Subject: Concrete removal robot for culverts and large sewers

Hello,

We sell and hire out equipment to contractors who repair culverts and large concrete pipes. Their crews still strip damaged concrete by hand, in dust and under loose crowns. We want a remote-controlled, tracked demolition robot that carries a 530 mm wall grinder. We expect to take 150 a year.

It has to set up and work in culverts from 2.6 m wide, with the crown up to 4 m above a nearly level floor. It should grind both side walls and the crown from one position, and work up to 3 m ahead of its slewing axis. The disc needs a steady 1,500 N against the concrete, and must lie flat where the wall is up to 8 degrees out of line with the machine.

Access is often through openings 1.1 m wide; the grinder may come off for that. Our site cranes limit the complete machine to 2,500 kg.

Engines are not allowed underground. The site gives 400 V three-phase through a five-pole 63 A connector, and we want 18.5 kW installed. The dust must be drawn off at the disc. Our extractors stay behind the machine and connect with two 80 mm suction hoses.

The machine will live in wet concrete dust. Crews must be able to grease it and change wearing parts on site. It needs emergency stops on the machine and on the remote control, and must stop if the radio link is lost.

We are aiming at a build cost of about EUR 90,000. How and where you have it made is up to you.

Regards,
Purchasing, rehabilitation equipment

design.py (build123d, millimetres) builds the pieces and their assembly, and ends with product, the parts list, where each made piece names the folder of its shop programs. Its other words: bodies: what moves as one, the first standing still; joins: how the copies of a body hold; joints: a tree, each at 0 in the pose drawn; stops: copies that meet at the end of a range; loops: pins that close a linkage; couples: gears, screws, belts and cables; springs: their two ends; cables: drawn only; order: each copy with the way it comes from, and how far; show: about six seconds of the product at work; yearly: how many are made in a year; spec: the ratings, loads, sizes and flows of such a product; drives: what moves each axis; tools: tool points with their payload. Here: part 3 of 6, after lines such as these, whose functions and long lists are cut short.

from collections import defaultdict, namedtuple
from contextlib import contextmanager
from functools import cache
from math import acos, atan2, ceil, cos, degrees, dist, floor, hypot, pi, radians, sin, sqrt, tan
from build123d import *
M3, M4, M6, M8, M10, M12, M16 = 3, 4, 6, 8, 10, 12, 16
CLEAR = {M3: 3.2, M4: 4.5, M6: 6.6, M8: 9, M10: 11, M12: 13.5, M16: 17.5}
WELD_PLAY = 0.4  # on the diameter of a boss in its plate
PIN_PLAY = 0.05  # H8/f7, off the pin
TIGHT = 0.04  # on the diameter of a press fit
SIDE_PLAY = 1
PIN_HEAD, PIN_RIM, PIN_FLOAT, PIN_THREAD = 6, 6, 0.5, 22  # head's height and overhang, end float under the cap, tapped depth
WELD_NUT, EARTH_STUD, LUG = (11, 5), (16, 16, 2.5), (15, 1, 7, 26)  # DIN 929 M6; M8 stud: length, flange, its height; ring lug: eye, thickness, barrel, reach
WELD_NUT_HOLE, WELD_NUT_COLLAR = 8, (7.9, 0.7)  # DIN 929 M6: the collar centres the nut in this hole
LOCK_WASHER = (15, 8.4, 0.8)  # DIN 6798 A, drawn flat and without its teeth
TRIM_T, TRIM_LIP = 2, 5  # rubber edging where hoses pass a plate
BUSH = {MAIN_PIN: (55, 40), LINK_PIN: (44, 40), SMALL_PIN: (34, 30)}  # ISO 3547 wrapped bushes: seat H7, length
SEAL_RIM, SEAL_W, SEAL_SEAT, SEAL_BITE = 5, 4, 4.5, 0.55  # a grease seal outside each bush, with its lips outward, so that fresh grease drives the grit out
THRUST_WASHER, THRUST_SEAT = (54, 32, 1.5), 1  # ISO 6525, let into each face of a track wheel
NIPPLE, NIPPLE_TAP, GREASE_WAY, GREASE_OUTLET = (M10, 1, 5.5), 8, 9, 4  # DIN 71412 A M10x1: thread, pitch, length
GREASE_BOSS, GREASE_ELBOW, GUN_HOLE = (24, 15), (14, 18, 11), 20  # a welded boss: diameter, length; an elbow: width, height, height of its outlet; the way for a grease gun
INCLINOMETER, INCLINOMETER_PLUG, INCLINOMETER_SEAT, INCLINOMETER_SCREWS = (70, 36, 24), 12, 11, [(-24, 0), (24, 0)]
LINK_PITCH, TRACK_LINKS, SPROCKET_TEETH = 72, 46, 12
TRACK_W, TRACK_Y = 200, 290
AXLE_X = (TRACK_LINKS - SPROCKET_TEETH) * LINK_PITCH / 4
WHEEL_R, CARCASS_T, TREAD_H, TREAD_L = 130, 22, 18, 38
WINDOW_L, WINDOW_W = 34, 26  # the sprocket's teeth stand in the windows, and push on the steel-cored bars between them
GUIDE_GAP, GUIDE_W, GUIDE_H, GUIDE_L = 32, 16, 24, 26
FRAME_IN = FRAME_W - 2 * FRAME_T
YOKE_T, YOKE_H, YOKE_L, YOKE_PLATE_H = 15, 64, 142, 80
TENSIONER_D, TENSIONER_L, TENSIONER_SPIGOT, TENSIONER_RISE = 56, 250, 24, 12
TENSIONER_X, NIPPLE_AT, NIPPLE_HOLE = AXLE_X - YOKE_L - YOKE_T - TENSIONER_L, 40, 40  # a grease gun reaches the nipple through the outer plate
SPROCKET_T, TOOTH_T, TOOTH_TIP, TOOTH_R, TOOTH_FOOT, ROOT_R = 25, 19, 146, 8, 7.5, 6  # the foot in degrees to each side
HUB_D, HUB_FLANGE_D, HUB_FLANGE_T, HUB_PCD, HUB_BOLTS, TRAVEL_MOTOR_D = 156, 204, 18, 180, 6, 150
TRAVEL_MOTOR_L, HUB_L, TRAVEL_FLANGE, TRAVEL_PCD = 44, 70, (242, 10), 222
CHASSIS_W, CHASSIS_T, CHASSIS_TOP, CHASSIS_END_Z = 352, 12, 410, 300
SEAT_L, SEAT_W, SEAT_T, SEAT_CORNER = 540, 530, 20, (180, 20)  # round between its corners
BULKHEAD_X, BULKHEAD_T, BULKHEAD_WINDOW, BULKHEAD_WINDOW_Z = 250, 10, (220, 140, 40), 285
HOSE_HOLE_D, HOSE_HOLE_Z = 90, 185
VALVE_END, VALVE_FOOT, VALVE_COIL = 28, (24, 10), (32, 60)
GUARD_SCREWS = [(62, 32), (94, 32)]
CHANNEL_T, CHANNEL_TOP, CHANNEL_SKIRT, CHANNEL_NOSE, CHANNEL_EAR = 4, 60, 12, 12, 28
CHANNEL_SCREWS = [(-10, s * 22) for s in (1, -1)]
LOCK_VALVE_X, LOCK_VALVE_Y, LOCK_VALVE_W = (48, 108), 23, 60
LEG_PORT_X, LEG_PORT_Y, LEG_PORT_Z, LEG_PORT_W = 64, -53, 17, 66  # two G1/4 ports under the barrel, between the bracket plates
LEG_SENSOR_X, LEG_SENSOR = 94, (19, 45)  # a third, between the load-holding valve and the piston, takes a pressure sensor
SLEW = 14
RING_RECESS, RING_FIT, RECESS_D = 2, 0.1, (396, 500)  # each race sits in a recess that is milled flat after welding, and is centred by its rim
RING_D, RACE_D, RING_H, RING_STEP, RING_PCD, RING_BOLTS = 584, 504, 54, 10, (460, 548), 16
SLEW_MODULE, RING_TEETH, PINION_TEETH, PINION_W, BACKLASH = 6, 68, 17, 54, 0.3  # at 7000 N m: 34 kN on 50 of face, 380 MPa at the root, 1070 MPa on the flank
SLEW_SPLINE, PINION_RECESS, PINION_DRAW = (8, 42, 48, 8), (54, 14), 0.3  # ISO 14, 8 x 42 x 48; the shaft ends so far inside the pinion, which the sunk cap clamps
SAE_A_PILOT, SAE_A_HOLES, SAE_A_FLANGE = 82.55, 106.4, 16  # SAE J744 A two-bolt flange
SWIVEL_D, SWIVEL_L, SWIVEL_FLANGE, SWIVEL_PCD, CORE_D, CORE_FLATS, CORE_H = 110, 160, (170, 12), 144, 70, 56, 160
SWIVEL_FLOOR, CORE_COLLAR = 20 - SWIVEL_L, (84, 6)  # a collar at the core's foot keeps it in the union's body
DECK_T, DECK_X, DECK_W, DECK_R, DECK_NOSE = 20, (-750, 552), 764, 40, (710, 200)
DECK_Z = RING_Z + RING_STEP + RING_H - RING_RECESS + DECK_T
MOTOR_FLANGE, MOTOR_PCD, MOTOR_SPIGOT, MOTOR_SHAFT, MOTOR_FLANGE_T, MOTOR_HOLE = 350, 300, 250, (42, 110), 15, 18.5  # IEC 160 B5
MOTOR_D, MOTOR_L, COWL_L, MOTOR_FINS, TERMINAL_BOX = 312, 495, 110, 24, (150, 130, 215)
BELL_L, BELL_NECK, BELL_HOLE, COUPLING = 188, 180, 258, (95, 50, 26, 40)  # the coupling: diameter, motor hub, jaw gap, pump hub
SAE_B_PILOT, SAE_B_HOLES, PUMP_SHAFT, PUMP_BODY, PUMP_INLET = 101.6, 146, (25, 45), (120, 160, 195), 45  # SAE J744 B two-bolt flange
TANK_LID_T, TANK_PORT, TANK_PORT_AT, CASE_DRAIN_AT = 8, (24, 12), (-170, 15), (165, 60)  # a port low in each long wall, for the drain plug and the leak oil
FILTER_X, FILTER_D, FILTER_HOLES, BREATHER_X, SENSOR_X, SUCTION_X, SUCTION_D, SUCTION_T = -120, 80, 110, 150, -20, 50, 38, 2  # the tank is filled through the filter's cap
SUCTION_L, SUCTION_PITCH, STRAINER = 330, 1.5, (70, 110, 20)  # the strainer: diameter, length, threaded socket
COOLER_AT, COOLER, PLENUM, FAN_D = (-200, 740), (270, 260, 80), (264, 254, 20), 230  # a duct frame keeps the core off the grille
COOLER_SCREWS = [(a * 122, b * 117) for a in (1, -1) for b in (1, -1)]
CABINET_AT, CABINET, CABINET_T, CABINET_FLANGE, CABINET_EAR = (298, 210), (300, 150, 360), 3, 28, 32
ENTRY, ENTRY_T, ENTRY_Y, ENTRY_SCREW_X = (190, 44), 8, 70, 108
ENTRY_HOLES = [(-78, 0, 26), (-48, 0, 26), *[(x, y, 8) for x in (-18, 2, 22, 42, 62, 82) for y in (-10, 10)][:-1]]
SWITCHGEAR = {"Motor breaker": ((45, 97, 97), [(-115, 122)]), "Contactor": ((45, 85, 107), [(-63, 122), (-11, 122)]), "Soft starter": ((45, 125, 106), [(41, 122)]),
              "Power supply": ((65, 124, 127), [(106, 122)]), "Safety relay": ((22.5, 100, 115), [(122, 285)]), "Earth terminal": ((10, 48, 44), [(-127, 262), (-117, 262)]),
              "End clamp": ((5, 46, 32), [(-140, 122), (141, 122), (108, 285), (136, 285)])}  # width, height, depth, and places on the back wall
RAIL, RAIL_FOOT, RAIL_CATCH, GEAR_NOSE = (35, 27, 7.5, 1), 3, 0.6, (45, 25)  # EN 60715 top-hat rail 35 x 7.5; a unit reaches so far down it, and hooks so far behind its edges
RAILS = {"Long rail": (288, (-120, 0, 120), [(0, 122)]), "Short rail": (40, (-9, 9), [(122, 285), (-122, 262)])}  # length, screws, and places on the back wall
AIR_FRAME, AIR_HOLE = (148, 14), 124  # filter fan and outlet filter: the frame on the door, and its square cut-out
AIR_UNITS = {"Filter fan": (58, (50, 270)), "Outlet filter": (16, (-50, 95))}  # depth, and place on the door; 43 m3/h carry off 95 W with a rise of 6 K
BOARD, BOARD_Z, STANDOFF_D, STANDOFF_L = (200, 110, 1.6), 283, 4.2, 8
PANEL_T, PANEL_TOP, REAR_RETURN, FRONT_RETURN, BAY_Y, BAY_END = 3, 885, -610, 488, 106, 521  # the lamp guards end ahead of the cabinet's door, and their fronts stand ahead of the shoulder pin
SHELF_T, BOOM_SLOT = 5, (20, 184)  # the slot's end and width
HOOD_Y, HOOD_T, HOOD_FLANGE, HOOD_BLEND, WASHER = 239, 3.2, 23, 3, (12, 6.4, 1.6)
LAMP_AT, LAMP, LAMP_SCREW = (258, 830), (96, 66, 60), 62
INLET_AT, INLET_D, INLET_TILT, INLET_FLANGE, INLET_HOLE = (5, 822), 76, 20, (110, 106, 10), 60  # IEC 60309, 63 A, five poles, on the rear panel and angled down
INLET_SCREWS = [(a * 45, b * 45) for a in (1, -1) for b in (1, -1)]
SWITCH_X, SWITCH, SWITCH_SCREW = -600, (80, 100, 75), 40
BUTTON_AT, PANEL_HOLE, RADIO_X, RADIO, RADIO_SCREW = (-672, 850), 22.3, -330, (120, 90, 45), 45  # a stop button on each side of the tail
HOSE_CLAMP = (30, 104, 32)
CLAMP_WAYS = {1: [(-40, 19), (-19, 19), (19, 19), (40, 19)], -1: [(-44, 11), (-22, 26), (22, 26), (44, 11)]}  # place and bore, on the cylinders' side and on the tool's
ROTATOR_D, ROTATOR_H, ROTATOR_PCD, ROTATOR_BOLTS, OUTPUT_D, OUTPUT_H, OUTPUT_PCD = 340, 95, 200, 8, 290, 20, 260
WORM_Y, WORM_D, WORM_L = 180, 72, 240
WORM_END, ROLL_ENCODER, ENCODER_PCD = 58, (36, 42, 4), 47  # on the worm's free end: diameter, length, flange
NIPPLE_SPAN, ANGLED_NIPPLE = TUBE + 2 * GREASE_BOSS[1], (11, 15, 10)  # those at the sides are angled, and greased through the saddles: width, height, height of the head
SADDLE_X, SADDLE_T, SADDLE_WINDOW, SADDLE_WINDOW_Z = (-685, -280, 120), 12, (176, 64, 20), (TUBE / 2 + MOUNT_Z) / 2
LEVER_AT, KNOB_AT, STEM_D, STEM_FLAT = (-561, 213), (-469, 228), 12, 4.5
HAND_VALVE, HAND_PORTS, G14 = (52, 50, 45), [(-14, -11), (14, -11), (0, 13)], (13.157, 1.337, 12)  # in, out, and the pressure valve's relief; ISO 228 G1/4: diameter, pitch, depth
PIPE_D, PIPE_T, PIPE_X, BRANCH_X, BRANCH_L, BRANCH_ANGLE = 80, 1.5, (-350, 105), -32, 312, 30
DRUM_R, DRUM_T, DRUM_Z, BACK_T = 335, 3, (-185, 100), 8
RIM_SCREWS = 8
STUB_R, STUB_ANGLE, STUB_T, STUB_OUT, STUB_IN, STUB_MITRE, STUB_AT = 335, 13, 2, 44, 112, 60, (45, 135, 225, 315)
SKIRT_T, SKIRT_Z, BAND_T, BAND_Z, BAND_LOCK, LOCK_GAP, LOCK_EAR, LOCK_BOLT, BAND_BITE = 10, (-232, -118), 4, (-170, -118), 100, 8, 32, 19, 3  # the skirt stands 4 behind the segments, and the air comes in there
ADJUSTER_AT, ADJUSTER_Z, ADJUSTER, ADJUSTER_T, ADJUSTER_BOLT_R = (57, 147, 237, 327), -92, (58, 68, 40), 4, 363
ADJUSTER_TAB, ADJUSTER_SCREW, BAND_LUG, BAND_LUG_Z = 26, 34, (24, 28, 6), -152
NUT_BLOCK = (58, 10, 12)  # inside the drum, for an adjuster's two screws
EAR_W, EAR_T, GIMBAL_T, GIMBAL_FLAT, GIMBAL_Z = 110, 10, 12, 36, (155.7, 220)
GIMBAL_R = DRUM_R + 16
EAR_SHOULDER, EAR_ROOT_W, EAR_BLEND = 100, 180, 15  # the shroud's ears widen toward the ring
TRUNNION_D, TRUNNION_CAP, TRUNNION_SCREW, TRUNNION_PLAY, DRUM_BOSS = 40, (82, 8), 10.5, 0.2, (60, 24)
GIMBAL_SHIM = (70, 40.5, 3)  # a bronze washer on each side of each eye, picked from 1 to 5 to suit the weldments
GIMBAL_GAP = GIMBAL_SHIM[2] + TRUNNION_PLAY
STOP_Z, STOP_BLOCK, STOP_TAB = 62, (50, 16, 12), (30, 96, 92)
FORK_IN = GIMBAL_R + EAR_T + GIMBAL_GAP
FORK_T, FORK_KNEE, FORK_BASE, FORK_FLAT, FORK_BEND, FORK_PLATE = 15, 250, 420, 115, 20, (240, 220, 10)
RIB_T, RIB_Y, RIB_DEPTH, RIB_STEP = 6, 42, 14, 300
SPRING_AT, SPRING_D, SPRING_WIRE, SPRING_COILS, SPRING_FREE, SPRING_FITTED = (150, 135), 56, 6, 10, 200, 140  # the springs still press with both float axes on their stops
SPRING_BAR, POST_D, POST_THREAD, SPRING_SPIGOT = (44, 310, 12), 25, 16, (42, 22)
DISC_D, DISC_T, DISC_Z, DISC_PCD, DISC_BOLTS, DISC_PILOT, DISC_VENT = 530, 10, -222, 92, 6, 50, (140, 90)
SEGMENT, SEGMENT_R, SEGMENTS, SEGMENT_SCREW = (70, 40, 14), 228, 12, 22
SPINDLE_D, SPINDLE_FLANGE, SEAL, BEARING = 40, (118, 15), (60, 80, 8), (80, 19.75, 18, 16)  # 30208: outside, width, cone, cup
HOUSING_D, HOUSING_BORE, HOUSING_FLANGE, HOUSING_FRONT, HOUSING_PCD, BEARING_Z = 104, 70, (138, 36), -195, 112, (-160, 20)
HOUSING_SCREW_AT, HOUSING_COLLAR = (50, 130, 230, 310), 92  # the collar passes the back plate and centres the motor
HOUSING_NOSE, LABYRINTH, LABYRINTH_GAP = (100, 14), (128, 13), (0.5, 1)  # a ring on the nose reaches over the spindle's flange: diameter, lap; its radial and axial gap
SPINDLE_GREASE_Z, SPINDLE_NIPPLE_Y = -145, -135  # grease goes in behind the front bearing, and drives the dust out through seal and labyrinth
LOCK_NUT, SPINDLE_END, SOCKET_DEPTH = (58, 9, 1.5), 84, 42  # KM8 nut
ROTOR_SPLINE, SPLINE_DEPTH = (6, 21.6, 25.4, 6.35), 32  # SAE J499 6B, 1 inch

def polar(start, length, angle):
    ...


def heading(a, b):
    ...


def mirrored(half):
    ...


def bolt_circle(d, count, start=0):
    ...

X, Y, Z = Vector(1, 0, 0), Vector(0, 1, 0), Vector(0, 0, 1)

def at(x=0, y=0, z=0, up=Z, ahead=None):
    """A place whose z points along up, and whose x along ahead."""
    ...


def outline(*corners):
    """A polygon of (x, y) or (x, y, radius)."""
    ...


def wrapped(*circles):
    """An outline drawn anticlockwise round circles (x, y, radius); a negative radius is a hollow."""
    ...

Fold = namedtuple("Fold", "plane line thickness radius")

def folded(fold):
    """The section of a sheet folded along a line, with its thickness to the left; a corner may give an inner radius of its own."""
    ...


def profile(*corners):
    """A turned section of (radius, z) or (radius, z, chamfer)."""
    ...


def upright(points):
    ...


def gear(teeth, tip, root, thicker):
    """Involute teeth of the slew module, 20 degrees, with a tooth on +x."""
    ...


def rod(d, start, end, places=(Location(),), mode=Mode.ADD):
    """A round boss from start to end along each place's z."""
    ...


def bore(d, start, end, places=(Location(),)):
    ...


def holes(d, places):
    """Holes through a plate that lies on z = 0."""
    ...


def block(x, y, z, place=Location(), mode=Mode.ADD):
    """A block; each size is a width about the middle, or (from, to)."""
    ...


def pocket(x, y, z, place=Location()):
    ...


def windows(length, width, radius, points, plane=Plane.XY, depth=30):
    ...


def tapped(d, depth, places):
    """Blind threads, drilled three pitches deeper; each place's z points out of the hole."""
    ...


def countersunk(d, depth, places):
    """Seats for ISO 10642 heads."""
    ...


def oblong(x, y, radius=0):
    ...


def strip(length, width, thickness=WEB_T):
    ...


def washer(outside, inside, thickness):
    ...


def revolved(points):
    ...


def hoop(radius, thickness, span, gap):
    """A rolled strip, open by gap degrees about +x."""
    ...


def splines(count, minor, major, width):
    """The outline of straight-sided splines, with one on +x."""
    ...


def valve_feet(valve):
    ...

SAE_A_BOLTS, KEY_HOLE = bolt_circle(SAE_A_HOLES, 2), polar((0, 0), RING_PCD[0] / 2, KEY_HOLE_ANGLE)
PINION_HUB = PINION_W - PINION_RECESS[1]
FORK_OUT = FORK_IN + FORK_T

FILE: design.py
def make_fork_rib():
    lean = heading((FORK_OUT, FORK_KNEE), (FORK_FLAT, FORK_BASE))
    knee = FORK_IN, FORK_KNEE - FORK_T * tan(radians(lean - 90) / 2)
    root = FORK_FLAT - FORK_T * tan(radians(180 - lean) / 2), FORK_BASE - FORK_T
    tip, seat = polar(knee, 20, lean), SPRING_BAR[0] / 2 + 6
    with BuildPart() as rib:
        extrude(outline(tip, (*root, FORK_BEND), (FORK_FLAT - 40, root[1]), (SPRING_AT[0] - seat, RIB_STEP, 5), (SPRING_AT[0] + seat, RIB_STEP, 5), polar(tip, RIB_DEPTH, lean + 90)), RIB_T)
    return rib.part


def make_spring_bar():
    with BuildPart() as bar:
        extrude(oblong(*SPRING_BAR[:2], 8), SPRING_BAR[2])
        holes(CLEAR[M8], [(0, s * SPRING_AT[1]) for s in (1, -1)])
    return bar.part


POST_L = RIB_STEP - SPRING_BAR[2] - DRUM_Z[1] - SPRING_FITTED
POST_PROFILE = profile((0, -SPRING_SPIGOT[1]), (SPRING_SPIGOT[0] / 2, -SPRING_SPIGOT[1], 6), (SPRING_SPIGOT[0] / 2, 0), (SPRING_D / 2 + 1, 0, 0.5), (SPRING_D / 2 + 1, 6, 1), (POST_D / 2, 6), (POST_D / 2, POST_L, 1), (0, POST_L))
SPIGOT_PROFILE = profile((0, 0), (SPRING_SPIGOT[0] / 2, 0, 2), (SPRING_SPIGOT[0] / 2, SPRING_SPIGOT[1], 6), (0, SPRING_SPIGOT[1]))


def make_spring_post():
    with BuildPart() as post:
        revolve(upright(POST_PROFILE), Axis.Z)
        tapped(M8, POST_THREAD, [Pos(0, 0, POST_L)])
    return post.part


def make_spring_spigot():
    return revolved(SPIGOT_PROFILE)


def make_centring_spring():
    return washer(SPRING_D, SPRING_D - 2 * SPRING_WIRE, SPRING_FITTED)  # the coil's envelope as fitted


QUARTER_END = (GIMBAL_R + GIMBAL_FLAT) / 2
QUARTER_FOLD = Fold(Plane.XY.offset(GIMBAL_Z[0]), [(QUARTER_END, -QUARTER_END), (GIMBAL_R, -GIMBAL_FLAT), (GIMBAL_R, GIMBAL_FLAT), (QUARTER_END, QUARTER_END)], GIMBAL_T, FORK_BEND)


def make_ring_quarter():
    with BuildPart() as quarter:
        extrude(folded(QUARTER_FOLD), GIMBAL_Z[1] - GIMBAL_Z[0])
    return quarter.part


EAR_END = GIMBAL_Z[1] - 6


def ear_outline(*half):
    half = [(-EAR_W / 2, EAR_W / 2, EAR_W / 2), *half]
    return outline(*[(x, -y, r) for x, y, r in half], *half[::-1])


def make_shroud_ear():
    with BuildPart() as ear:
        extrude(ear_outline((EAR_SHOULDER, EAR_W / 2, EAR_BLEND), (EAR_SHOULDER, EAR_ROOT_W / 2, 10), (GIMBAL_Z[0], EAR_ROOT_W / 2, 30), (EAR_END, EAR_W / 2, 10)), EAR_T)
        holes(TRUNNION_D, [(0, 0)])
    return ear.part


TRUNNION_SCREWS = bolt_circle(2 * TRUNNION_SCREW, 2)


def make_fork_ear():
    with BuildPart() as ear:
        extrude(ear_outline((EAR_END, EAR_W / 2, 10)), EAR_T)
        extrude(oblong(STOP_TAB[:2], 2 * STOP_TAB[2], 6), EAR_T)
        holes(M8, TRUNNION_SCREWS)
    return ear.part


def make_float_stop():
    return strip(*STOP_BLOCK)


DRUM_BOSS_PROFILE = profile((0, -DRUM_BOSS[1]), (DRUM_BOSS[0] / 2, -DRUM_BOSS[1], 1), (DRUM_BOSS[0] / 2, 0, 1), (0, 0))

def trunnion_profile(eye):
    journal, rim, length = (TRUNNION_D - 0.1) / 2, TRUNNION_CAP[0] / 2, eye + 2 * GIMBAL_GAP
    return profile((0, 0), (journal, 0, 0.5), (journal, length), (rim, length), (rim, length + TRUNNION_CAP[1], 1.5), (0, length + TRUNNION_CAP[1]))


def capped_trunnion(eye):
    section = trunnion_profile(eye)
    height = section[-1][1]
    with BuildPart() as trunnion:
        revolve(upright(section), Axis.Z)
        countersunk(M8, height, [Pos(x, y, height) for x, y in TRUNNION_SCREWS])
    return trunnion.part


def make_trunnion():
    return capped_trunnion(EAR_T)


def make_fork_trunnion():
    return capped_trunnion(FORK_T)


def make_gimbal_shim():
    return washer(*GIMBAL_SHIM)


def make_drum_boss():
    with BuildPart() as boss:
        revolve(upright(DRUM_BOSS_PROFILE), Axis.Z)
        bore(M8, -DRUM_BOSS[1], 0, TRUNNION_SCREWS)
    return boss.part


# ======== Shroud and rotor
SEAM = 0.1  # degrees that a rolled seam stands open
ADJUSTER_SCREW_Y = (ADJUSTER[1] - ADJUSTER_TAB) / 2
RIM_PLACES = [Rot(0, 0, 360 * (k + 0.5) / RIM_SCREWS) * at(DRUM_R, 0, DRUM_Z[1] - BACK_T / 2, X) for k in range(RIM_SCREWS)]


def stub_notch():
    """The drum's opening for a stub: (z, half width) from its tip to the back edge."""
    lean, radius = radians(STUB_ANGLE), PIPE_D / 2 + 0.3
    edge = []
    for angle in range(0, 90, 10):
        side = radius * sin(radians(angle))
        z = DRUM_Z[1] + (sqrt((DRUM_R - DRUM_T) ** 2 - side ** 2) - STUB_R - radius * cos(radians(angle)) / cos(lean)) / tan(lean)
        edge.append((z, side))
    return edge + [(DRUM_Z[1] - 30, radius), (DRUM_Z[1], radius)]


def make_shroud_drum():
    notch = stub_notch()
    with BuildPart() as drum:
        hoop(DRUM_R - DRUM_T, DRUM_T, DRUM_Z, SEAM)
        for angle in STUB_AT:
            extrude(Rot(0, 0, angle) * at(DRUM_R, up=X, ahead=Z) * outline(*notch, *[(z, -y) for z, y in notch[:0:-1]]), 10, both=True, mode=Mode.SUBTRACT)
        bore(DRUM_BOSS[0] + WELD_PLAY, -DRUM_R - 1, DRUM_R + 1, [at(up=Y)])
        bore(CLEAR[M6], DRUM_R - 10, DRUM_R + 1, [Rot(0, 0, a) * at(0, s * ADJUSTER_SCREW_Y, ADJUSTER_Z + ADJUSTER_SCREW, X) for a in ADJUSTER_AT for s in (1, -1)])
        bore(CLEAR[M4], -10, 1, RIM_PLACES)
    return drum.part


HOUSING_SCREWS = [polar((0, 0), HOUSING_PCD / 2, a) for a in HOUSING_SCREW_AT]


def make_shroud_back():
    with BuildPart() as plate:
        with BuildSketch():
            Circle(DRUM_R - DRUM_T - WELD_PLAY / 2)
            with Locations(*[Rot(0, 0, angle) * Pos(STUB_R, 0) for angle in STUB_AT]):
                SlotOverall(PIPE_D / cos(radians(STUB_ANGLE)) + 2 * BACK_T * tan(radians(STUB_ANGLE)) + WELD_PLAY, PIPE_D + WELD_PLAY, mode=Mode.SUBTRACT)
        extrude(amount=BACK_T)
        holes(HOUSING_COLLAR + WELD_PLAY, [(0, 0)])
        holes(GREASE_BOSS[0] + WELD_PLAY, [(0, SPINDLE_NIPPLE_Y)])
        tapped(M4, 11, [Pos(0, 0, -HOUSING_BACK) * place * Pos(0, 0, -DRUM_T) for place in RIM_PLACES])
        windows(SAE_A_HOLES + CLEAR[M12], CLEAR[M12], None, [(0, 0)])
        countersunk(M6, BACK_T, [Pos(x, y, BACK_T) for x, y in HOUSING_SCREWS])
    return plate.part


def make_nut_block():
    length, depth, thickness = NUT_BLOCK
    with BuildPart() as piece:
        with BuildSketch():
            with Locations((depth + DRUM_T - DRUM_R, 0)):
                Circle(DRUM_R - DRUM_T)
            add(oblong((0, 2 * depth), length), mode=Mode.INTERSECT)
        extrude(amount=thickness)
        bore(M6, 0, depth, [at(0, s * ADJUSTER_SCREW_Y, thickness / 2, X) for s in (1, -1)])
    return piece.part


def make_suction_stub():
    with BuildPart() as stub:
        rod(PIPE_D, -2 * STUB_IN, STUB_OUT)
        bore(PIPE_D - 2 * STUB_T, -2 * STUB_IN, STUB_OUT)
        split(bisect_by=Plane((0, 0, -STUB_IN), z_dir=(sin(radians(STUB_MITRE)), 0, cos(radians(STUB_MITRE)))))
    return stub.part


def make_skirt():
    with BuildPart() as skirt:
        hoop(DRUM_R, SKIRT_T, SKIRT_Z, SEAM)  # drawn free; the band squeezes it by BAND_BITE
    return skirt.part


BAND_R = DRUM_R + SKIRT_T - BAND_BITE + BAND_T
BAND_BEND = BAND_R + BAND_T, LOCK_GAP / 2 + 2 * BAND_T  # centre of an ear's bend


def make_skirt_band():
    (x, y), tip, near, far = BAND_BEND, BAND_R + LOCK_EAR, LOCK_GAP / 2, LOCK_GAP / 2 + BAND_T
    with BuildPart() as band:
        extrude(Plane.XY.offset(BAND_Z[0]) * wrapped((tip, near, 0), (tip, far, 0), (x, y, -BAND_T), (0, 0, BAND_R), (x, -y, -BAND_T), (tip, -far, 0),
                                                     (tip, -near, 0), (x, -y, 2 * BAND_T), (0, 0, BAND_T - BAND_R), (x, y, 2 * BAND_T)), BAND_Z[1] - BAND_Z[0])
        bore(CLEAR[M8], -far, far, [at(BAND_R + LOCK_BOLT, 0, sum(BAND_Z) / 2, Y)])
    return band.part


def make_band_lug():
    width, height, thickness = BAND_LUG
    with BuildPart() as lug:
        extrude(outline((0, -width / 2), (height, -width / 2, 8), (height, width / 2, 8), (0, width / 2)), thickness)
        holes(CLEAR[M8], [(ADJUSTER_BOLT_R - BAND_R, 0)])
    return lug.part


ADJUSTER_FOLD = Fold(Plane.XZ, [(0, ADJUSTER[2]), (0, 0), (ADJUSTER[0], 0)], ADJUSTER_T, 5)


def make_skirt_adjuster():
    length, width, _ = ADJUSTER
    with BuildPart() as bracket:
        extrude(folded(ADJUSTER_FOLD), width / 2, both=True)
        windows(2 * (length - 18), width - 2 * ADJUSTER_TAB, 3, [(length, 0)], depth=ADJUSTER_T)
        windows(26, CLEAR[M6], None, [(ADJUSTER_SCREW + 2, s * ADJUSTER_SCREW_Y) for s in (1, -1)], depth=ADJUSTER_T)
        bore(CLEAR[M8], 0, ADJUSTER_T, [at(z=ADJUSTER_BOLT_R - DRUM_R, up=X)])
    return bracket.part


HOUSING_BACK, CUP_SEAT, CONE_SEAT = DRUM_Z[1] - BACK_T, (BEARING[0] - TIGHT) / 2, (SPINDLE_D + TIGHT / 2) / 2  # P7 and m6; the rear cone slides on js6, and the nut sets the pair
NOSE_SEAT, NOSE_END = HOUSING_NOSE[0] / 2 + TIGHT, HOUSING_FRONT + HOUSING_NOSE[1]
HOUSING_PROFILE = profile((HOUSING_BORE / 2, BEARING_Z[0]), (CUP_SEAT, BEARING_Z[0]), (CUP_SEAT, HOUSING_FRONT, 1), (NOSE_SEAT, HOUSING_FRONT, 1), (NOSE_SEAT, NOSE_END),
                          (HOUSING_D / 2, NOSE_END), (HOUSING_D / 2, HOUSING_BACK - HOUSING_FLANGE[1], 4),
                          (HOUSING_FLANGE[0] / 2, HOUSING_BACK - HOUSING_FLANGE[1], 1), (HOUSING_FLANGE[0] / 2, HOUSING_BACK, 1), (HOUSING_COLLAR / 2, HOUSING_BACK), (HOUSING_COLLAR / 2, DRUM_Z[1] - 0.5, 0.5),
                          (SAE_A_PILOT / 2, DRUM_Z[1] - 0.5, 0.5), (SAE_A_PILOT / 2, HOUSING_BACK - 7), (CUP_SEAT, HOUSING_BACK - 10), (CUP_SEAT, BEARING_Z[1]), (HOUSING_BORE / 2, BEARING_Z[1]))


def make_bearing_housing():
    with BuildPart() as housing:
        revolve(upright(HOUSING_PROFILE), Axis.Z)
        tapped(M12, 22, [Pos(x, y, HOUSING_BACK) for x, y in SAE_A_BOLTS])
        tapped(M6, 14, [Pos(x, y, HOUSING_BACK) for x, y in HOUSING_SCREWS])
        bore(NIPPLE[0], 0, HOUSING_D, [at(z=SPINDLE_GREASE_Z, up=-Y)])
    return housing.part


FLANGE_Z = DISC_Z + DISC_T, DISC_Z + DISC_T + SPINDLE_FLANGE[1]
CONE_Z = BEARING_Z[0] - BEARING[1], BEARING_Z[1] + BEARING[1]
SPINDLE_THREAD = CONE_Z[1] - 2, CONE_Z[1] + LOCK_NUT[1] + 3
SPINDLE_PROFILE = profile((0, DISC_Z + 2), (DISC_PILOT / 2, DISC_Z + 2, 1), (DISC_PILOT / 2, FLANGE_Z[0]), (SPINDLE_FLANGE[0] / 2, FLANGE_Z[0], 1), (SPINDLE_FLANGE[0] / 2, FLANGE_Z[1], 1), (SEAL[0] / 2, FLANGE_Z[1]),
                          (SEAL[0] / 2, CONE_Z[0] - 3, 1.5), (SPINDLE_D / 2 + 5, CONE_Z[0] - 3), (SPINDLE_D / 2 + 5, CONE_Z[0]), (CONE_SEAT, CONE_Z[0]), (CONE_SEAT, BEARING_Z[0]),
                          (SPINDLE_D / 2, BEARING_Z[0] + 1), (SPINDLE_D / 2, SPINDLE_THREAD[1]),
                          (SPINDLE_D / 2 - 1.25, SPINDLE_THREAD[1] + 1.25), (SPINDLE_D / 2 - 1.25, SPINDLE_END, 0.5), (ROTOR_SPLINE[1] / 2, SPINDLE_END, 0.5), (ROTOR_SPLINE[1] / 2, SPINDLE_END - SOCKET_DEPTH + 3),
                          (ROTOR_SPLINE[1] / 2 - 0.8, SPINDLE_END - SOCKET_DEPTH + 3), (ROTOR_SPLINE[1] / 2 - 0.8, SPINDLE_END - SOCKET_DEPTH), (0, SPINDLE_END - SOCKET_DEPTH))


def make_rotor_spindle():
    with BuildPart() as spindle:
        revolve(upright(SPINDLE_PROFILE), Axis.Z)
        bore(M10, *FLANGE_Z, bolt_circle(DISC_PCD, DISC_BOLTS))
        extrude(Plane.XY.offset(SPINDLE_END) * outline(*splines(*ROTOR_SPLINE)), -SPLINE_DEPTH, mode=Mode.SUBTRACT)
    return spindle.part


LABYRINTH_R, LABYRINTH_Z = SPINDLE_FLANGE[0] / 2 + LABYRINTH_GAP[0], (FLANGE_Z[1] - LABYRINTH[1], FLANGE_Z[1] + LABYRINTH_GAP[1])
LABYRINTH_PROFILE = profile((HOUSING_NOSE[0] / 2, LABYRINTH_Z[1]), (LABYRINTH_R, LABYRINTH_Z[1]), (LABYRINTH_R, LABYRINTH_Z[0], 0.5), (LABYRINTH[0] / 2, LABYRINTH_Z[0], 1),
                            (LABYRINTH[0] / 2, NOSE_END, 8), (HOUSING_NOSE[0] / 2, NOSE_END, 0.6))


def make_labyrinth_ring():
    return revolved(LABYRINTH_PROFILE)


SEGMENT_PLACES = [Rot(0, 0, 360 * k / SEGMENTS) * Pos(SEGMENT_R, 0) for k in range(SEGMENTS)]


def make_rotor_disc():
    with BuildPart() as disc:
        rod(DISC_D, 0, DISC_T)
        holes(DISC_PILOT + WELD_PLAY, [(0, 0)])
        holes(CLEAR[M10], bolt_circle(DISC_PCD, DISC_BOLTS))
        holes(DISC_VENT[1], bolt_circle(2 * DISC_VENT[0], DISC_BOLTS, 30))
        holes(M8, [place * Pos(s * SEGMENT_SCREW, 0) for place in SEGMENT_PLACES for s in (1, -1)])
    return disc.part


# ======== Bought parts and units
SCREW_HEAD = {"ISO4762": {M6: (10, 6, 5), M8: (13, 8, 6), M10: (16, 10, 8), M12: (18, 12, 10), M16: (24, 16, 14)}, "ISO4017": {M8: (13, 5.3, 0), M10: (16, 6.4, 0), M12: (18, 7.5, 0), M16: (24, 10, 0)},
              "ISO7380": {M3: (5.7, 1.65, 2), M4: (7.6, 2.2, 2.5), M6: (10.5, 3.3, 4), M8: (14, 4.4, 5)}, "ISO10642": {M6: (13.44, 3.72, 4), M8: (17.92, 4.96, 5)}}  # head, its height, key
SCREW_KIND = {"ISO4762": "Cap screw", "ISO4017": "Hexagon bolt", "ISO7380": "Button screw", "ISO10642": "Countersunk screw"}


def make_screw(standard, d, length):
    head, height, key = SCREW_HEAD[standard][d]
    shank, top = [(0, -length), (d / 2, -length, d / 20)], 0 if standard == "ISO10642" else height
    crown = {"ISO4762": [(d / 2, 0), (head / 2, 0), (head / 2, height, d / 10)], "ISO4017": [(d / 2, height)], "ISO10642": [(d / 2, -height), (head / 2, 0)],
             "ISO7380": [(d / 2, 0), (head / 2, 0), (head / 2, 0.2 * height), (0.4 * head, 0.7 * height), (0.26 * head, height)]}[standard]
    with BuildPart() as screw:
        revolve(upright(profile(*shank, *crown, (0, top))), Axis.Z)
        with BuildSketch(Plane.XY.offset(top)):
            RegularPolygon((key or head) / 2, 6, major_radius=False)
        extrude(amount=-0.55 * height if key else -height, mode=Mode.SUBTRACT if key else Mode.ADD)
    return screw.part


def hexagon_nut(flats, d, height):
    with BuildPart() as nut:
        with BuildSketch():
            RegularPolygon(flats / 2, 6, major_radius=False)
            Circle(d / 2, mode=Mode.SUBTRACT)
        extrude(amount=height)
    return nut.part


NUT_H, PANEL_THREAD, PANEL_NUT_H, PANEL_NECK = 6.8, 22, 5, 14


def make_nut():
    return hexagon_nut(13, M8, NUT_H)


def make_fork_nut():
    return hexagon_nut(16, M10, 8.4)


def make_motor_nut():
    return hexagon_nut(24, M16, 14.8)


def make_weld_nut():
    with BuildPart() as nut:
        add(hexagon_nut(WELD_NUT[0], M6, WELD_NUT[1]))  # as welded, with its projections melted down
        rod(WELD_NUT_COLLAR[0], -WELD_NUT_COLLAR[1], 0)
        holes(M6, [(0, 0)])
    return nut.part


def make_earth_stud():
    length, flange, height = EARTH_STUD
    return revolved(profile((0, 0), (flange / 2, 0), (flange / 2, height), (M8 / 2, height), (M8 / 2, length, 0.5), (0, length)))


def make_ring_lug():
    eye, thickness, barrel, reach = LUG
    with BuildPart() as lug:
        extrude(wrapped((0, 0, eye / 2), (reach - 8, 0, barrel / 2)), thickness)
        rod(barrel, reach - 12, reach, [at(z=barrel / 2 - 0.2, up=X)])
        holes(M8 + 0.4, [(0, 0)])
    return lug.part


def make_drain_plug():
    return make_screw("ISO4017", M12, TANK_PORT[1])


def edging(opening, thickness):
    """A rubber lining for an opening, with a lip on the plate's face."""
    with BuildPart() as trim:
        extrude(opening, -thickness)
        extrude(Face(opening.outer_wire().offset_2d(TRIM_LIP)), TRIM_T, Z)
        extrude(Face(opening.outer_wire().offset_2d(-TRIM_T)), thickness, both=True, mode=Mode.SUBTRACT)
    return trim.part


def make_hose_grommet():
    return edging(Face(Wire.make_circle(HOSE_HOLE_D / 2)), CHASSIS_T)


def make_bulkhead_edging():
    return edging(oblong(*BULKHEAD_WINDOW), BULKHEAD_T)


def make_saddle_edging():
    return edging(oblong(*SADDLE_WINDOW), SADDLE_T)


def make_washer():
    return washer(*WASHER)


def make_lock_washer():
    return washer(*LOCK_WASHER)


def make_panel_nut():
    return hexagon_nut(27, PANEL_THREAD, PANEL_NUT_H)


def make_bush(d):
    seat, length = BUSH[d]  # drawn as it sits; a free bush is 0.05 to 0.1 over its seat
    return revolved(profile((d / 2, 0), (seat / 2, 0, 0.6), (seat / 2, length, 0.6), (d / 2, length)))


def make_pin_seal(d):
    lip, seat = d / 2 - SEAL_BITE, d / 2 + SEAL_RIM + 0.1
    return revolved(profile((lip + 1, 0), (seat, 0, 0.6), (seat, SEAL_W), (lip, SEAL_W), (lip, SEAL_W - 1), (lip + 1, SEAL_W - 1.5), (lip, 2), (lip, 1)))


def make_thrust_washer():
    return washer(*THRUST_WASHER)


NIPPLE_HEAD = [(3, 3), (2.45, 4.4), (2.45, 5.8), (3.25, 6.8), (3.25, 7.9), (1.6, 10.5), (0, 10.5)]


def make_grease_nipple():
    d, _, length = NIPPLE
    with BuildPart() as nipple:
        revolve(upright(profile((0, -length), (d / 2, -length, 0.6), (d / 2, 0), *NIPPLE_HEAD)), Axis.Z)
        with BuildSketch():
            RegularPolygon(11 / 2, 6, major_radius=False)
        extrude(amount=3)
    return nipple.part


def make_angled_nipple():
    width, height, head = ANGLED_NIPPLE
    with BuildPart() as nipple:
        extrude(oblong(width, width, 2), height)
        rod(NIPPLE[0], -NIPPLE[2], 0)
        revolve(at(width / 2 - 3, 0, head, X) * upright([(0, 3), *NIPPLE_HEAD]), Axis((0, 0, head), X))
    return nipple.part


def make_grease_elbow():
    width, height, outlet = GREASE_ELBOW
    with BuildPart() as elbow:
        extrude(oblong(width, width, 3), height)
        rod(NIPPLE[0], -NIPPLE[2], 0)
        rod(width - 2, 0, width, [at(z=outlet, up=X)])
    return elbow.part


def make_pressure_sensor():
    (d, length), (thread, _, depth) = LEG_SENSOR, G14
    with BuildPart() as sensor:
        revolve(upright(profile((0, 1 - depth), (thread / 2, 1 - depth, 1), (thread / 2, 0), (d / 2 - 1, 0), (d / 2 - 1, length - 12, 1), (M12 / 2, length - 12), (M12 / 2, length), (0, length))), Axis.Z)
        with BuildSketch():
            RegularPolygon(d / 2, 6, major_radius=False)
        extrude(amount=8)
    return sensor.part


def make_inclinometer():
    length, width, height = INCLINOMETER
    with BuildPart() as sensor:
        extrude(oblong(length, width, 4), height)
        rod(M12, 0, length / 2 + INCLINOMETER_PLUG, [at(z=height / 2, up=X * s) for s in (1, -1)])  # keyed sockets, bus in and bus out
        holes(CLEAR[M6], INCLINOMETER_SCREWS)
        bore(11, INCLINOMETER_SEAT, height, INCLINOMETER_SCREWS)
    return sensor.part


def ram_inside(ram):
    """Where a cylinder's tube begins, where its bore begins, the piston's length, and the gland's face."""
    neck = ram.pin + 2
    spare = min(ram.closed - ram.stroke - 2 * neck - 2, 160)
    return neck, neck + 0.2 * spare, 0.4 * spare, neck + spare + ram.stroke


LEG_SENSOR_PORT = at(LEG_SENSOR_X, LEG_PORT_Y, 0, -Y)


def ram_barrel(ram, valve_w=LOCK_VALVE_W):
    neck, floor_x, piston, face = ram_inside(ram)
    axis, pipe_y = [at(up=X)], ram.tube / 2 + 7
    with BuildPart() as barrel:
        rod(ram.tube, neck, face, axis)
        rod(ram.tube + 5, face - 30, face, axis)
        rod(2 * ram.pin, -ram.base_w / 2, ram.base_w / 2)
        block((0, neck + 1), 1.4 * ram.pin, 0.6 * ram.tube)
        block(LOCK_VALVE_X, (LOCK_VALVE_Y, ram.tube / 2 + (6.5 if valve_w > LOCK_VALVE_W else 22)), valve_w)  # load-holding valve
        rod(10, LOCK_VALVE_X[1] - 10, face - 40, [at(y=pipe_y, up=X)])  # pipe to the rod side
        block((face - 60, face - 36), (0, pipe_y + 7), 22)
        if valve_w > LOCK_VALVE_W:
            block(LOCK_VALVE_X, (LEG_PORT_Y, LOCK_VALVE_Y), LEG_PORT_W)
            bore(G14[0], -G14[2], 0, [LEG_SENSOR_PORT])
            bore(M8, -14, 0, [at(x, y, s * valve_w / 2, Z * s) for x, y in GUARD_SCREWS for s in (1, -1)])
        bore(ram.bore, floor_x, face - piston, axis)
        bore(ram.rod + 0.1, floor_x, face, axis)
        bore(ram.pin + 0.05, -ram.base_w, ram.base_w)
    return barrel.part


def ram_rod(ram, saddle=False):
    """The rod, with its eye at the origin; a saddle on the eye carries a guard."""
    _, floor_x, piston, _ = ram_inside(ram)
    tail, seat = floor_x - ram.closed, CHANNEL_TOP - CHANNEL_T
    with BuildPart() as piece:
        rod(ram.bore - 0.1, tail, tail + piston, [at(up=X)])
        rod(ram.rod, tail, 0, [at(up=X)])
        rod(2 * ram.pin, -ram.eye_w / 2, ram.eye_w / 2)
        if saddle:
            block((-22, 6), (0, seat), 70)
            bore(M8, -16, 0, [at(x, seat, z, Y) for x, z in CHANNEL_SCREWS])
        bore(ram.pin + 0.05, -ram.eye_w, ram.eye_w)
    return piece.part


def track_link(k):
    """The place of link k on the track's inner face, with y outward."""
    half, straight = TRACK_LINKS / 2, 2 * AXLE_X / LINK_PITCH
    run = k % half
    return Rot(0, 0, 180 * (k // half)) * Pos(min(run, straight) * LINK_PITCH - AXLE_X, 0) * Rot(0, 0, -max(run - straight, 0) * 360 / SPROCKET_TEETH) * Pos(0, WHEEL_R)


def make_rubber_track():
    tread = outline((-TREAD_L / 2, CARCASS_T - 3), (TREAD_L / 2, CARCASS_T - 3), (TREAD_L / 2 - 6, CARCASS_T + TREAD_H), (6 - TREAD_L / 2, CARCASS_T + TREAD_H))
    guide = outline((-GUIDE_L / 2, 3), (5 - GUIDE_L / 2, -GUIDE_H), (GUIDE_L / 2 - 5, -GUIDE_H), (GUIDE_L / 2, 3))
    with BuildPart() as track:
        with BuildSketch():
            SlotCenterToCenter(2 * AXLE_X, 2 * (WHEEL_R + CARCASS_T))
            SlotCenterToCenter(2 * AXLE_X, 2 * WHEEL_R, mode=Mode.SUBTRACT)
        extrude(amount=TRACK_W / 2, both=True)
        extrude([track_link(k + lag) * Pos(0, 0, z) * tread for k in range(TRACK_LINKS) for lag, z in ((0, GUIDE_GAP / 2), (0.5, 2 - TRACK_W / 2))], (TRACK_W - GUIDE_GAP) / 2 - 2)
        extrude([track_link(k + 0.5) * Pos(0, 0, z) * guide for k in range(TRACK_LINKS) for z in (GUIDE_GAP / 2, -GUIDE_GAP / 2 - GUIDE_W)], GUIDE_W)
        with Locations(*[track_link(k) for k in range(TRACK_LINKS)]):
            Box(WINDOW_L, 3 * CARCASS_T, WINDOW_W, mode=Mode.SUBTRACT)
    return track.part


def make_travel_motor():
    face = -FRAME_IN / 2
    with BuildPart() as motor:
        rod(TRAVEL_MOTOR_D, face - TRAVEL_MOTOR_L, face + TRAVEL_FLANGE[1] + 10)
        rod(TRAVEL_FLANGE[0], face, face + TRAVEL_FLANGE[1])
        rod(HUB_D - 40, face, HUB_L - 20)
        bore(CLEAR[M10], face, 0, bolt_circle(TRAVEL_PCD, HUB_BOLTS))
    return motor.part


def make_travel_hub():
    start = TRAVEL_FLANGE[1] + 10.2 - FRAME_IN / 2
    with BuildPart() as hub:
        rod(HUB_D, start, HUB_L)
        chamfer(hub.edges().sort_by(Axis.Z)[-1], 8)
        rod(HUB_FLANGE_D, -SPROCKET_T / 2 - HUB_FLANGE_T, -SPROCKET_T / 2)
        bore(HUB_D - 39.9, start, HUB_L - 19.8)
        bore(M10, start, 0, bolt_circle(HUB_PCD, HUB_BOLTS))
        rod(18, HUB_L, HUB_L + 3, bolt_circle(90, 2))  # oil plugs
    return hub.part


def make_track_tensioner():
    with BuildPart() as unit:
        rod(TENSIONER_SPIGOT, -YOKE_T + 3, TENSIONER_L + YOKE_T - 3)
        rod(TENSIONER_D, 0, 0.75 * TENSIONER_L)
        rod(TENSIONER_D - 18, 0, TENSIONER_L)
        rod(10, 0, TENSIONER_D / 2 + 20, [at(z=NIPPLE_AT, up=X)])  # grease nipple
    return unit.part


def valve_port(valve, k, line):
    """Port line (0 or 1) of section k, on the block's +y side."""
    return (k - (valve[0] - 1) / 2) * valve[1], valve[2] / 2 + 10, valve[3] * (0.3 + 0.42 * line)


def valve_bank(valve):
    count, pitch, width, height = valve
    length = count * pitch + 2 * VALVE_END
    with BuildPart() as bank:
        block(length + 2 * VALVE_FOOT[0], width - 20, (0, VALVE_FOOT[1]))
        block(length, width - 4, (0, height - 2))
        for k in range(count):
            x = valve_port(valve, k, 0)[0]
            block(pitch - 2, width, (0, height), Pos(x, 0))
            rod(VALVE_COIL[0], height, height + VALVE_COIL[1], [(x, s * width / 4) for s in (1, -1)])
            rod(22, -10, 0, [at(*valve_port(valve, k, line), Y) for line in (0, 1)])
        bore(CLEAR[M10], 0, VALVE_FOOT[1], valve_feet(valve))
    return bank.part


def make_slew_ring_inner():
    pitch, bolts = SLEW_MODULE * RING_TEETH / 2, bolt_circle(RING_PCD[0], RING_BOLTS)
    with BuildPart() as ring:
        rod(RACE_D - RING_FIT, 0, RING_H)
        chamfer(ring.edges().filter_by(GeomType.CIRCLE), 0.5)
        rod(RACE_D + 12, RING_H / 2 - 1, RING_H / 2 + 11)  # ball row
        holes(CLEAR[M12], bolts)
        bore(20, RING_H - 13, RING_H, bolts)
        extrude(Rot(0, 0, SLEW - 90) * gear(RING_TEETH, pitch + 1.25 * SLEW_MODULE, pitch - 0.8 * SLEW_MODULE, BACKLASH), RING_H, mode=Mode.SUBTRACT)
    return ring.part


def make_slew_ring_outer():
    with BuildPart() as ring:
        rod(RING_D - RING_FIT, RING_STEP, RING_STEP + RING_H)
        chamfer(ring.edges().filter_by(GeomType.CIRCLE), 0.5)
        holes(RACE_D, [(0, 0)])
        bore(RACE_D + 12.1, RING_H / 2 - 1.05, RING_H / 2 + 11.05)
        holes(M12, bolt_circle(RING_PCD[1], RING_BOLTS))
    return ring.part


ROTOR_MOTOR, MOTOR_JOURNAL = (130, 265), (40, 50)  # diameter, length
SLEW_NECK, SLEW_GEARBOX, SLEW_BRAKE, SLEW_MOTOR, SLEW_JOURNAL = (112, 85), (175, 150), (140, 200), (100, 290), (60, 90)  # diameter, top
PINION_DROP = DECK_T + 4


def make_rotor_motor():
    d, length = ROTOR_MOTOR
    with BuildPart() as motor:
        revolve(upright(profile((0, -6), (SAE_A_PILOT / 2 - 0.03, -6), (SAE_A_PILOT / 2 - 0.03, 0), (0.4 * d, 0), (0.4 * d, 0.4 * length), (d / 2, 0.45 * length), (d / 2, 0.8 * length, 5), (0.36 * d, 0.84 * length), (0.3 * d, length, 6), (0, length))), Axis.Z)
        block(60, (-d / 2 - 8, 0), (0.5 * length, 0.76 * length))  # ports
        bore(34, SAE_A_FLANGE, length, SAE_A_BOLTS)
        extrude(outline((-SAE_A_HOLES / 2 - 24, 0, 16), (0, -70, 50), (SAE_A_HOLES / 2 + 24, 0, 16), (0, 70, 50)), SAE_A_FLANGE)
        holes(CLEAR[M12], SAE_A_BOLTS)
        bore(MOTOR_JOURNAL[0] + 0.1, -6, MOTOR_JOURNAL[1] + 0.1)
    return motor.part


def splined_shaft(journal, spline, shoulder, length):
    count, minor, major, width = spline
    rod(journal[0], -shoulder, journal[1])
    rod(minor - PIN_PLAY, -shoulder - length, 0)
    extrude(Plane.XY.offset(-shoulder) * outline(*splines(count, minor, major - 0.4, width - PIN_PLAY)), -length)


def make_slew_motor_shaft():
    with BuildPart() as shaft:
        splined_shaft(SLEW_JOURNAL, SLEW_SPLINE, PINION_DROP, PINION_HUB - PINION_DRAW)
        bore(M12, 0, PIN_THREAD, [Pos(0, 0, -PINION_DROP - PINION_HUB)])
    return shaft.part


def make_rotor_motor_shaft():
    with BuildPart() as shaft:
        splined_shaft(MOTOR_JOURNAL, ROTOR_SPLINE, DRUM_Z[1] - SPINDLE_END - 2, SPLINE_DEPTH)
    return shaft.part


def make_manifold_body():
    with BuildPart() as body:
        rod(SWIVEL_D - RING_FIT, -SWIVEL_L, 0)
        chamfer(body.edges().filter_by(GeomType.CIRCLE), 1)
        rod(SWIVEL_FLANGE[0], -SEAT_T - SWIVEL_FLANGE[1], -SEAT_T)
        bore(CORE_D + 0.1, SWIVEL_FLOOR, SWIVEL_FLANGE[1])
        bore(CORE_COLLAR[0] + 1, SWIVEL_FLOOR, SWIVEL_FLOOR + CORE_COLLAR[1] + 0.1)
        bore(CLEAR[M10], -SWIVEL_L, 0, bolt_circle(SWIVEL_PCD, 4, 45))
    return body.part


CORE_SEAT = DECK_Z - CHASSIS_TOP - SEAT_T - SIDE_PLAY


def make_manifold_core():
    with BuildPart() as core:
        rod(CORE_D, SWIVEL_FLOOR + 0.1, CORE_H)
        rod(CORE_COLLAR[0], SWIVEL_FLOOR + 0.1, SWIVEL_FLOOR + CORE_COLLAR[1])
        for s in (1, -1):
            pocket(CORE_D, (s * CORE_FLATS / 2, s * CORE_D), (CORE_SEAT, CORE_H))
        rod(CORE_FLATS - 6, CORE_H, CORE_H + 25)  # slip ring and slew encoder
    return core.part


MOTOR_BOLTS, PUMP_BOLTS = bolt_circle(MOTOR_PCD, 4, 45), bolt_circle(SAE_B_HOLES, 2)
ARMATURE = (170, 100 - MOTOR_L, -60)


def make_pump_motor():
    with BuildPart() as motor:
        rod(MOTOR_D, -MOTOR_L, COWL_L - MOTOR_L)
        fillet(motor.edges().sort_by(Axis.Z)[0], 30)
        with BuildSketch(Plane.XY.offset(COWL_L - MOTOR_L)):
            Circle(MOTOR_D / 2 - 22)
            with PolarLocations(MOTOR_D / 2 - 16, MOTOR_FINS):
                Rectangle(28, 5)
        extrude(amount=MOTOR_L - COWL_L - 56)
        rod(MOTOR_SPIGOT, -56, 5)
        rod(MOTOR_FLANGE, -MOTOR_FLANGE_T, 0)
        block(TERMINAL_BOX[1], (0, TERMINAL_BOX[2]), (-70 - TERMINAL_BOX[0], -70))
        bore(MOTOR_HOLE, -MOTOR_FLANGE_T, 0, MOTOR_BOLTS)
        bore(ARMATURE[0] + 1, ARMATURE[1] - 0.2, ARMATURE[2] + 0.2)
        bore(MOTOR_SHAFT[0] + 0.1, ARMATURE[2], 5)
    return motor.part


def make_pump_motor_rotor():
    with BuildPart() as rotor:
        rod(*ARMATURE)
        rod(MOTOR_SHAFT[0], ARMATURE[2], MOTOR_SHAFT[1])
        block((0, MOTOR_SHAFT[0] / 2 + 3), 12, (20, MOTOR_SHAFT[1]))
    return rotor.part

def make_jaw_coupling():
    d, motor_hub, gap, pump_hub = COUPLING  # two hubs and their spider, drawn as one; the pump draws off at the spider with its hub on
    with BuildPart() as coupling:
        rod(d, MOTOR_SHAFT[1] - motor_hub, MOTOR_SHAFT[1] + gap + pump_hub)
        bore(MOTOR_SHAFT[0] - TIGHT, 0, MOTOR_SHAFT[1])
        bore(PUMP_SHAFT[0] - TIGHT, 0, BELL_L)
        pocket((0, MOTOR_SHAFT[0] / 2 + 3.3), 12, (0, MOTOR_SHAFT[1]))
        pocket((0, PUMP_SHAFT[0] / 2 + 3.3), 8, (0, BELL_L))
    return coupling.part


def make_bell_housing():
    foot, wide, neck = MOTOR_FLANGE_T, (MOTOR_SPIGOT + PIN_PLAY) / 2, BELL_NECK / 2  # its recess takes the motor's spigot
    with BuildPart() as bell:
        revolve(upright(profile((wide - 10, 6), (wide, 6), (wide, 0, 1), (MOTOR_FLANGE / 2, 0), (MOTOR_FLANGE / 2, foot), (wide, foot), (neck, BELL_L),
                                (SAE_B_PILOT / 2, BELL_L, 1), (SAE_B_PILOT / 2, BELL_L - 22), (neck - 6, BELL_L - 22))), Axis.Z)
        holes(CLEAR[M16], MOTOR_BOLTS)
        bore(M12, BELL_L - 22, BELL_L, PUMP_BOLTS)
    return bell.part


def make_piston_pump():
    width, height, length = PUMP_BODY
    with BuildPart() as pump:
        extrude(oblong(width, height, 40), length)
        extrude(oblong(SAE_B_HOLES + 30, 60, 28), SAE_A_FLANGE)
        rod(SAE_B_PILOT - 0.05, -9, 0)
        block(50, (0, height / 2 + 40), (length - 110, length - 10))  # load-sensing regulator
        rod(56, 0, height / 2 + 65, [at(z=PUMP_INLET, up=Y)])  # suction elbow
        holes(CLEAR[M12], PUMP_BOLTS)
        bore(PUMP_SHAFT[0] + 0.1, -9, 60.1)
    return pump.part


def make_pump_shaft():
    with BuildPart() as shaft:
        rod(PUMP_SHAFT[0], -PUMP_SHAFT[1], 60)
        block((0, PUMP_SHAFT[0] / 2 + 3), 8, (-PUMP_SHAFT[1], -13))
    return shaft.part


FILTER_HEAD = (8, 55)


def make_return_filter():
    with BuildPart() as unit:
        rod(FILTER_D, -200, FILTER_HEAD[1])
        chamfer(unit.edges().filter_by(GeomType.CIRCLE), 6)
        extrude(oblong(FILTER_HOLES + 24, FILTER_D + 14, 40), FILTER_HEAD[0])
        holes(CLEAR[M8], bolt_circle(FILTER_HOLES, 2))
    return unit.part


def make_suction_strainer():
    d, length, socket = STRAINER  # its mesh is drawn as a plain wall
    pipe = SUCTION_D / 2
    return revolved(profile((0, socket - length), (d / 2, socket - length, 2), (d / 2, 0, 2), (pipe + 4, 0), (pipe + 4, socket), (pipe, socket, 1), (pipe, 0), (pipe - SUCTION_T, 0),
                            (pipe - SUCTION_T, -3), (d / 2 - 2, -3), (d / 2 - 2, socket + 3 - length), (0, socket + 3 - length)))


def make_tank_breather():
    return revolved(profile((0, -TANK_LID_T), (M12 / 2, -TANK_LID_T), (M12 / 2, 0), (12, 0), (12, 12), (28, 12), (28, 48, 6), (0, 48)))


def make_oil_sensor():
    return revolved(profile((0, -180), (4, -180), (4, -TANK_LID_T), (M12 / 2, -TANK_LID_T), (M12 / 2, 0), (14, 0), (14, 30, 3), (0, 30)))


def make_oil_cooler():
    width, height, depth = COOLER
    with BuildPart() as cooler:
        block(width, height, (0, depth))
        pocket(*PLENUM[:2], (0, PLENUM[2]))
        for p in COOLER_SCREWS:
            block(22, 22, (0, PLENUM[2]), Pos(*p))
        rod(FAN_D, depth, depth + 45)
        bore(FAN_D - 10, depth, depth + 45)
        rod(80, depth, depth + 55)
        for k in range(3):
            block(FAN_D - 6, 12, (depth + 38, depth + 44), Rot(0, 0, 60 * k))
        bore(M6, 0, 12, COOLER_SCREWS)
    return cooler.part


def switchgear(piece):
    width, height, depth = SWITCHGEAR[piece][0]
    with BuildPart() as unit:
        block(width, height, (0, depth - min(GEAR_NOSE[1], depth / 4)))
        block(width, min(GEAR_NOSE[0], height / 2), (0, depth))
        pocket(width, RAIL[0] - 2 * RAIL_CATCH, (0, RAIL_FOOT))
        pocket(width, RAIL[0], (RAIL_FOOT - RAIL[3], RAIL_FOOT))  # its sprung latch is drawn as a second hook
    return unit.part


def top_hat_rail(piece):
    (length, steps, _), (width, crown, height, wall) = RAILS[piece], RAIL
    half = [(crown / 2, 0), (crown / 2, height - wall), (width / 2, height - wall), (width / 2, height), (crown / 2 - wall, height), (crown / 2 - wall, wall)]
    with BuildPart() as rail:
        extrude(Plane.YZ * outline(*mirrored(half)), length / 2, both=True)
        holes(CLEAR[M6], [(x, 0) for x in steps])
    return rail.part


def make_long_rail():
    return top_hat_rail("Long rail")


def make_short_rail():
    return top_hat_rail("Short rail")


def air_filter(piece):
    """A louvred frame with a duct that snaps into the door; its mat is left undrawn"""
    (frame, proud), duct, depth = AIR_FRAME, AIR_HOLE - 0.4, AIR_UNITS[piece][0]
    barb = outline((duct / 2 - 1, -CABINET_T), (duct / 2 - 1, -CABINET_T - 8), (AIR_HOLE / 2 + RAIL_CATCH, -CABINET_T))
    extrude(oblong(frame, frame, 6), proud)
    extrude(oblong(duct, duct, 3), -depth)
    pocket(duct - 4, duct - 4, (-depth, proud - 3))
    windows(duct - 10, 7, None, [(0, 11 * k) for k in range(-5, 6)], Plane.XY.offset(proud), 3)
    extrude([Rot(0, 0, 90 * k) * (Plane.XZ * barb) for k in range(4)], 10, both=True)


def make_outlet_filter():
    with BuildPart() as unit:
        air_filter("Outlet filter")
    return unit.part


def make_filter_fan():
    depth, duct = AIR_UNITS["Filter fan"][0], AIR_HOLE - 2
    with BuildPart() as unit:
        air_filter("Filter fan")
        block(duct, duct, (-depth, 25 - depth))
        bore(duct - 8, -depth, 25 - depth)
        rod(45, -depth, 25 - depth)
        for k in range(6):
            block(duct - 4, 4, (-depth, 3 - depth), Rot(0, 0, 30 * k))  # finger guard
    return unit.part


def make_cable_entry_plate():
    with BuildPart() as plate:
        extrude(oblong(2 * ENTRY_SCREW_X + 20, ENTRY[1] + 16, 8), ENTRY_T)
        holes(CLEAR[M6], bolt_circle(2 * ENTRY_SCREW_X, 2))
        for x, y, d in ENTRY_HOLES:
            holes(d, [(x, y)])
    return plate.part


def make_standoff():
    return washer(STANDOFF_D, M3, STANDOFF_L)


def make_work_lamp():
    with BuildPart() as lamp:
        extrude(oblong(*LAMP[:2], 8), -LAMP[2])
        extrude(oblong(2 * LAMP_SCREW + 20, 40, 10), -10)
        bore(M6, -10, 0, bolt_circle(2 * LAMP_SCREW, 2))
    return lamp.part


def make_lamp_lens():
    with BuildPart() as lens:
        extrude(oblong(*LAMP[:2], 8), PANEL_T + 3)
        chamfer(lens.edges().group_by(Axis.Z)[-1], 2)
    return lens.part


def make_power_inlet():
    shroud = [Pos(0, 4) * Rot(INLET_TILT, 0, 0)]
    with BuildPart() as inlet:
        rod(INLET_D, -20, 95, shroud)
        rod(INLET_D + 16, 75, 95, shroud)  # the bayonet ring that seals the connector
        split(bisect_by=Plane.XY)
        extrude(oblong(*INLET_FLANGE[:2], 8), INLET_FLANGE[2])
        rod(INLET_HOLE - 1, -25, 0)
        bore(INLET_D - 7, 30, 95, shroud)
        rod(8, 30, 75, [shroud[0] * Pos(*p) for p in bolt_circle(36, 5)])
        bore(CLEAR[M6], 0, INLET_FLANGE[2], INLET_SCREWS)
    return inlet.part


def make_main_switch():
    with BuildPart() as switch:
        extrude(oblong(*SWITCH[:2], 6), -SWITCH[2])
        rod(PANEL_THREAD, 0, SHELF_T + 1)
        rod(STEM_D, 0, SHELF_T + 1 + PANEL_NECK)
        pocket(STEM_D, (STEM_FLAT, STEM_D), (SHELF_T + 1, 2 * PANEL_NECK))
        bore(M6, -10, 0, bolt_circle(2 * SWITCH_SCREW, 2, 90))
    return switch.part


def make_switch_handle():
    with BuildPart() as handle:
        rod(64, 0, 18)
        extrude(oblong(60, 14, 5), 40)
        bore(9, -7, 7, [at(x, 0, 29, Y) for x in (-18, 0, 18)])  # for padlocks
        bore(STEM_D - 0.08, 0, PANEL_NECK)
        block(STEM_D, (STEM_FLAT, STEM_D / 2 + 1), (0, PANEL_NECK))
    return handle.part


def make_radio_receiver():
    with BuildPart() as radio:
        extrude(oblong(*RADIO[:2], 10), -RADIO[2])
        rod(20, 0, 30)
        rod(9, 30, 200)  # aerial
        bore(M6, -10, 0, bolt_circle(2 * RADIO_SCREW, 2))
    return radio.part


def make_stop_button():
    return revolved(profile((0, -45), (9, -45), (9, -PANEL_NECK), (PANEL_THREAD / 2, -PANEL_NECK), (PANEL_THREAD / 2, 0), (15, 0), (15, 11), (10, 11), (10, 20), (20, 20), (20, 39, 7), (0, 39)))


def hand_valve(ports):
    with BuildPart() as valve:
        block(*HAND_VALVE[:2], (-HAND_VALVE[2], 0))
        bore(G14[0], -HAND_VALVE[2], G14[2] - HAND_VALVE[2], HAND_PORTS[:ports])
        rod(PANEL_THREAD, 0, PANEL_NECK)
        rod(STEM_D, 0, 2 * PANEL_NECK)
        pocket(STEM_D, (STEM_FLAT, STEM_D), (PANEL_NECK, 2 * PANEL_NECK))
    return valve.part


def make_valve_lever():
    with BuildPart() as lever:
        rod(30, 0, 20)
        extrude(oblong((-78, 0), (-22, -10), 4), 16)
        bore(STEM_D - 0.08, 0, PANEL_NECK)
        block(STEM_D, (STEM_FLAT, STEM_D / 2 + 1), (0, PANEL_NECK))
    return lever.part


def make_valve_knob():
    with BuildPart() as knob:
        rod(52, 0, 24)
        chamfer(knob.edges().sort_by(Axis.Z)[-1], 3)
        holes(10, bolt_circle(58, 10))
        bore(STEM_D - 0.08, 0, PANEL_NECK)
        block(STEM_D, (STEM_FLAT, STEM_D / 2 + 1), (0, PANEL_NECK))
    return knob.part


CLAMP_SEAT = 16


def clamp_block(ways):
    with BuildPart() as clamp:
        extrude(Plane.YZ * oblong(HOSE_CLAMP[1], (0, HOSE_CLAMP[2]), 3), HOSE_CLAMP[0] / 2, both=True)
        for y, d in ways:
            bore(d, -HOSE_CLAMP[0], HOSE_CLAMP[0], [at(0, y, HOSE_CLAMP[2] / 2, X)])
        holes(CLEAR[M8], [(0, 0)])
        bore(14, CLAMP_SEAT, HOSE_CLAMP[2])
    return clamp.part


def make_hose_clamp():
    return clamp_block(CLAMP_WAYS[1])


def make_tool_hose_clamp():
    return clamp_block(CLAMP_WAYS[-1])


WORM_Z = (OUTPUT_H - ROTATOR_H) / 2
ENCODER_SEAT, ENCODER_SCREWS = at(-WORM_L / 2, WORM_Y, WORM_Z, -X), bolt_circle(ENCODER_PCD, 2)
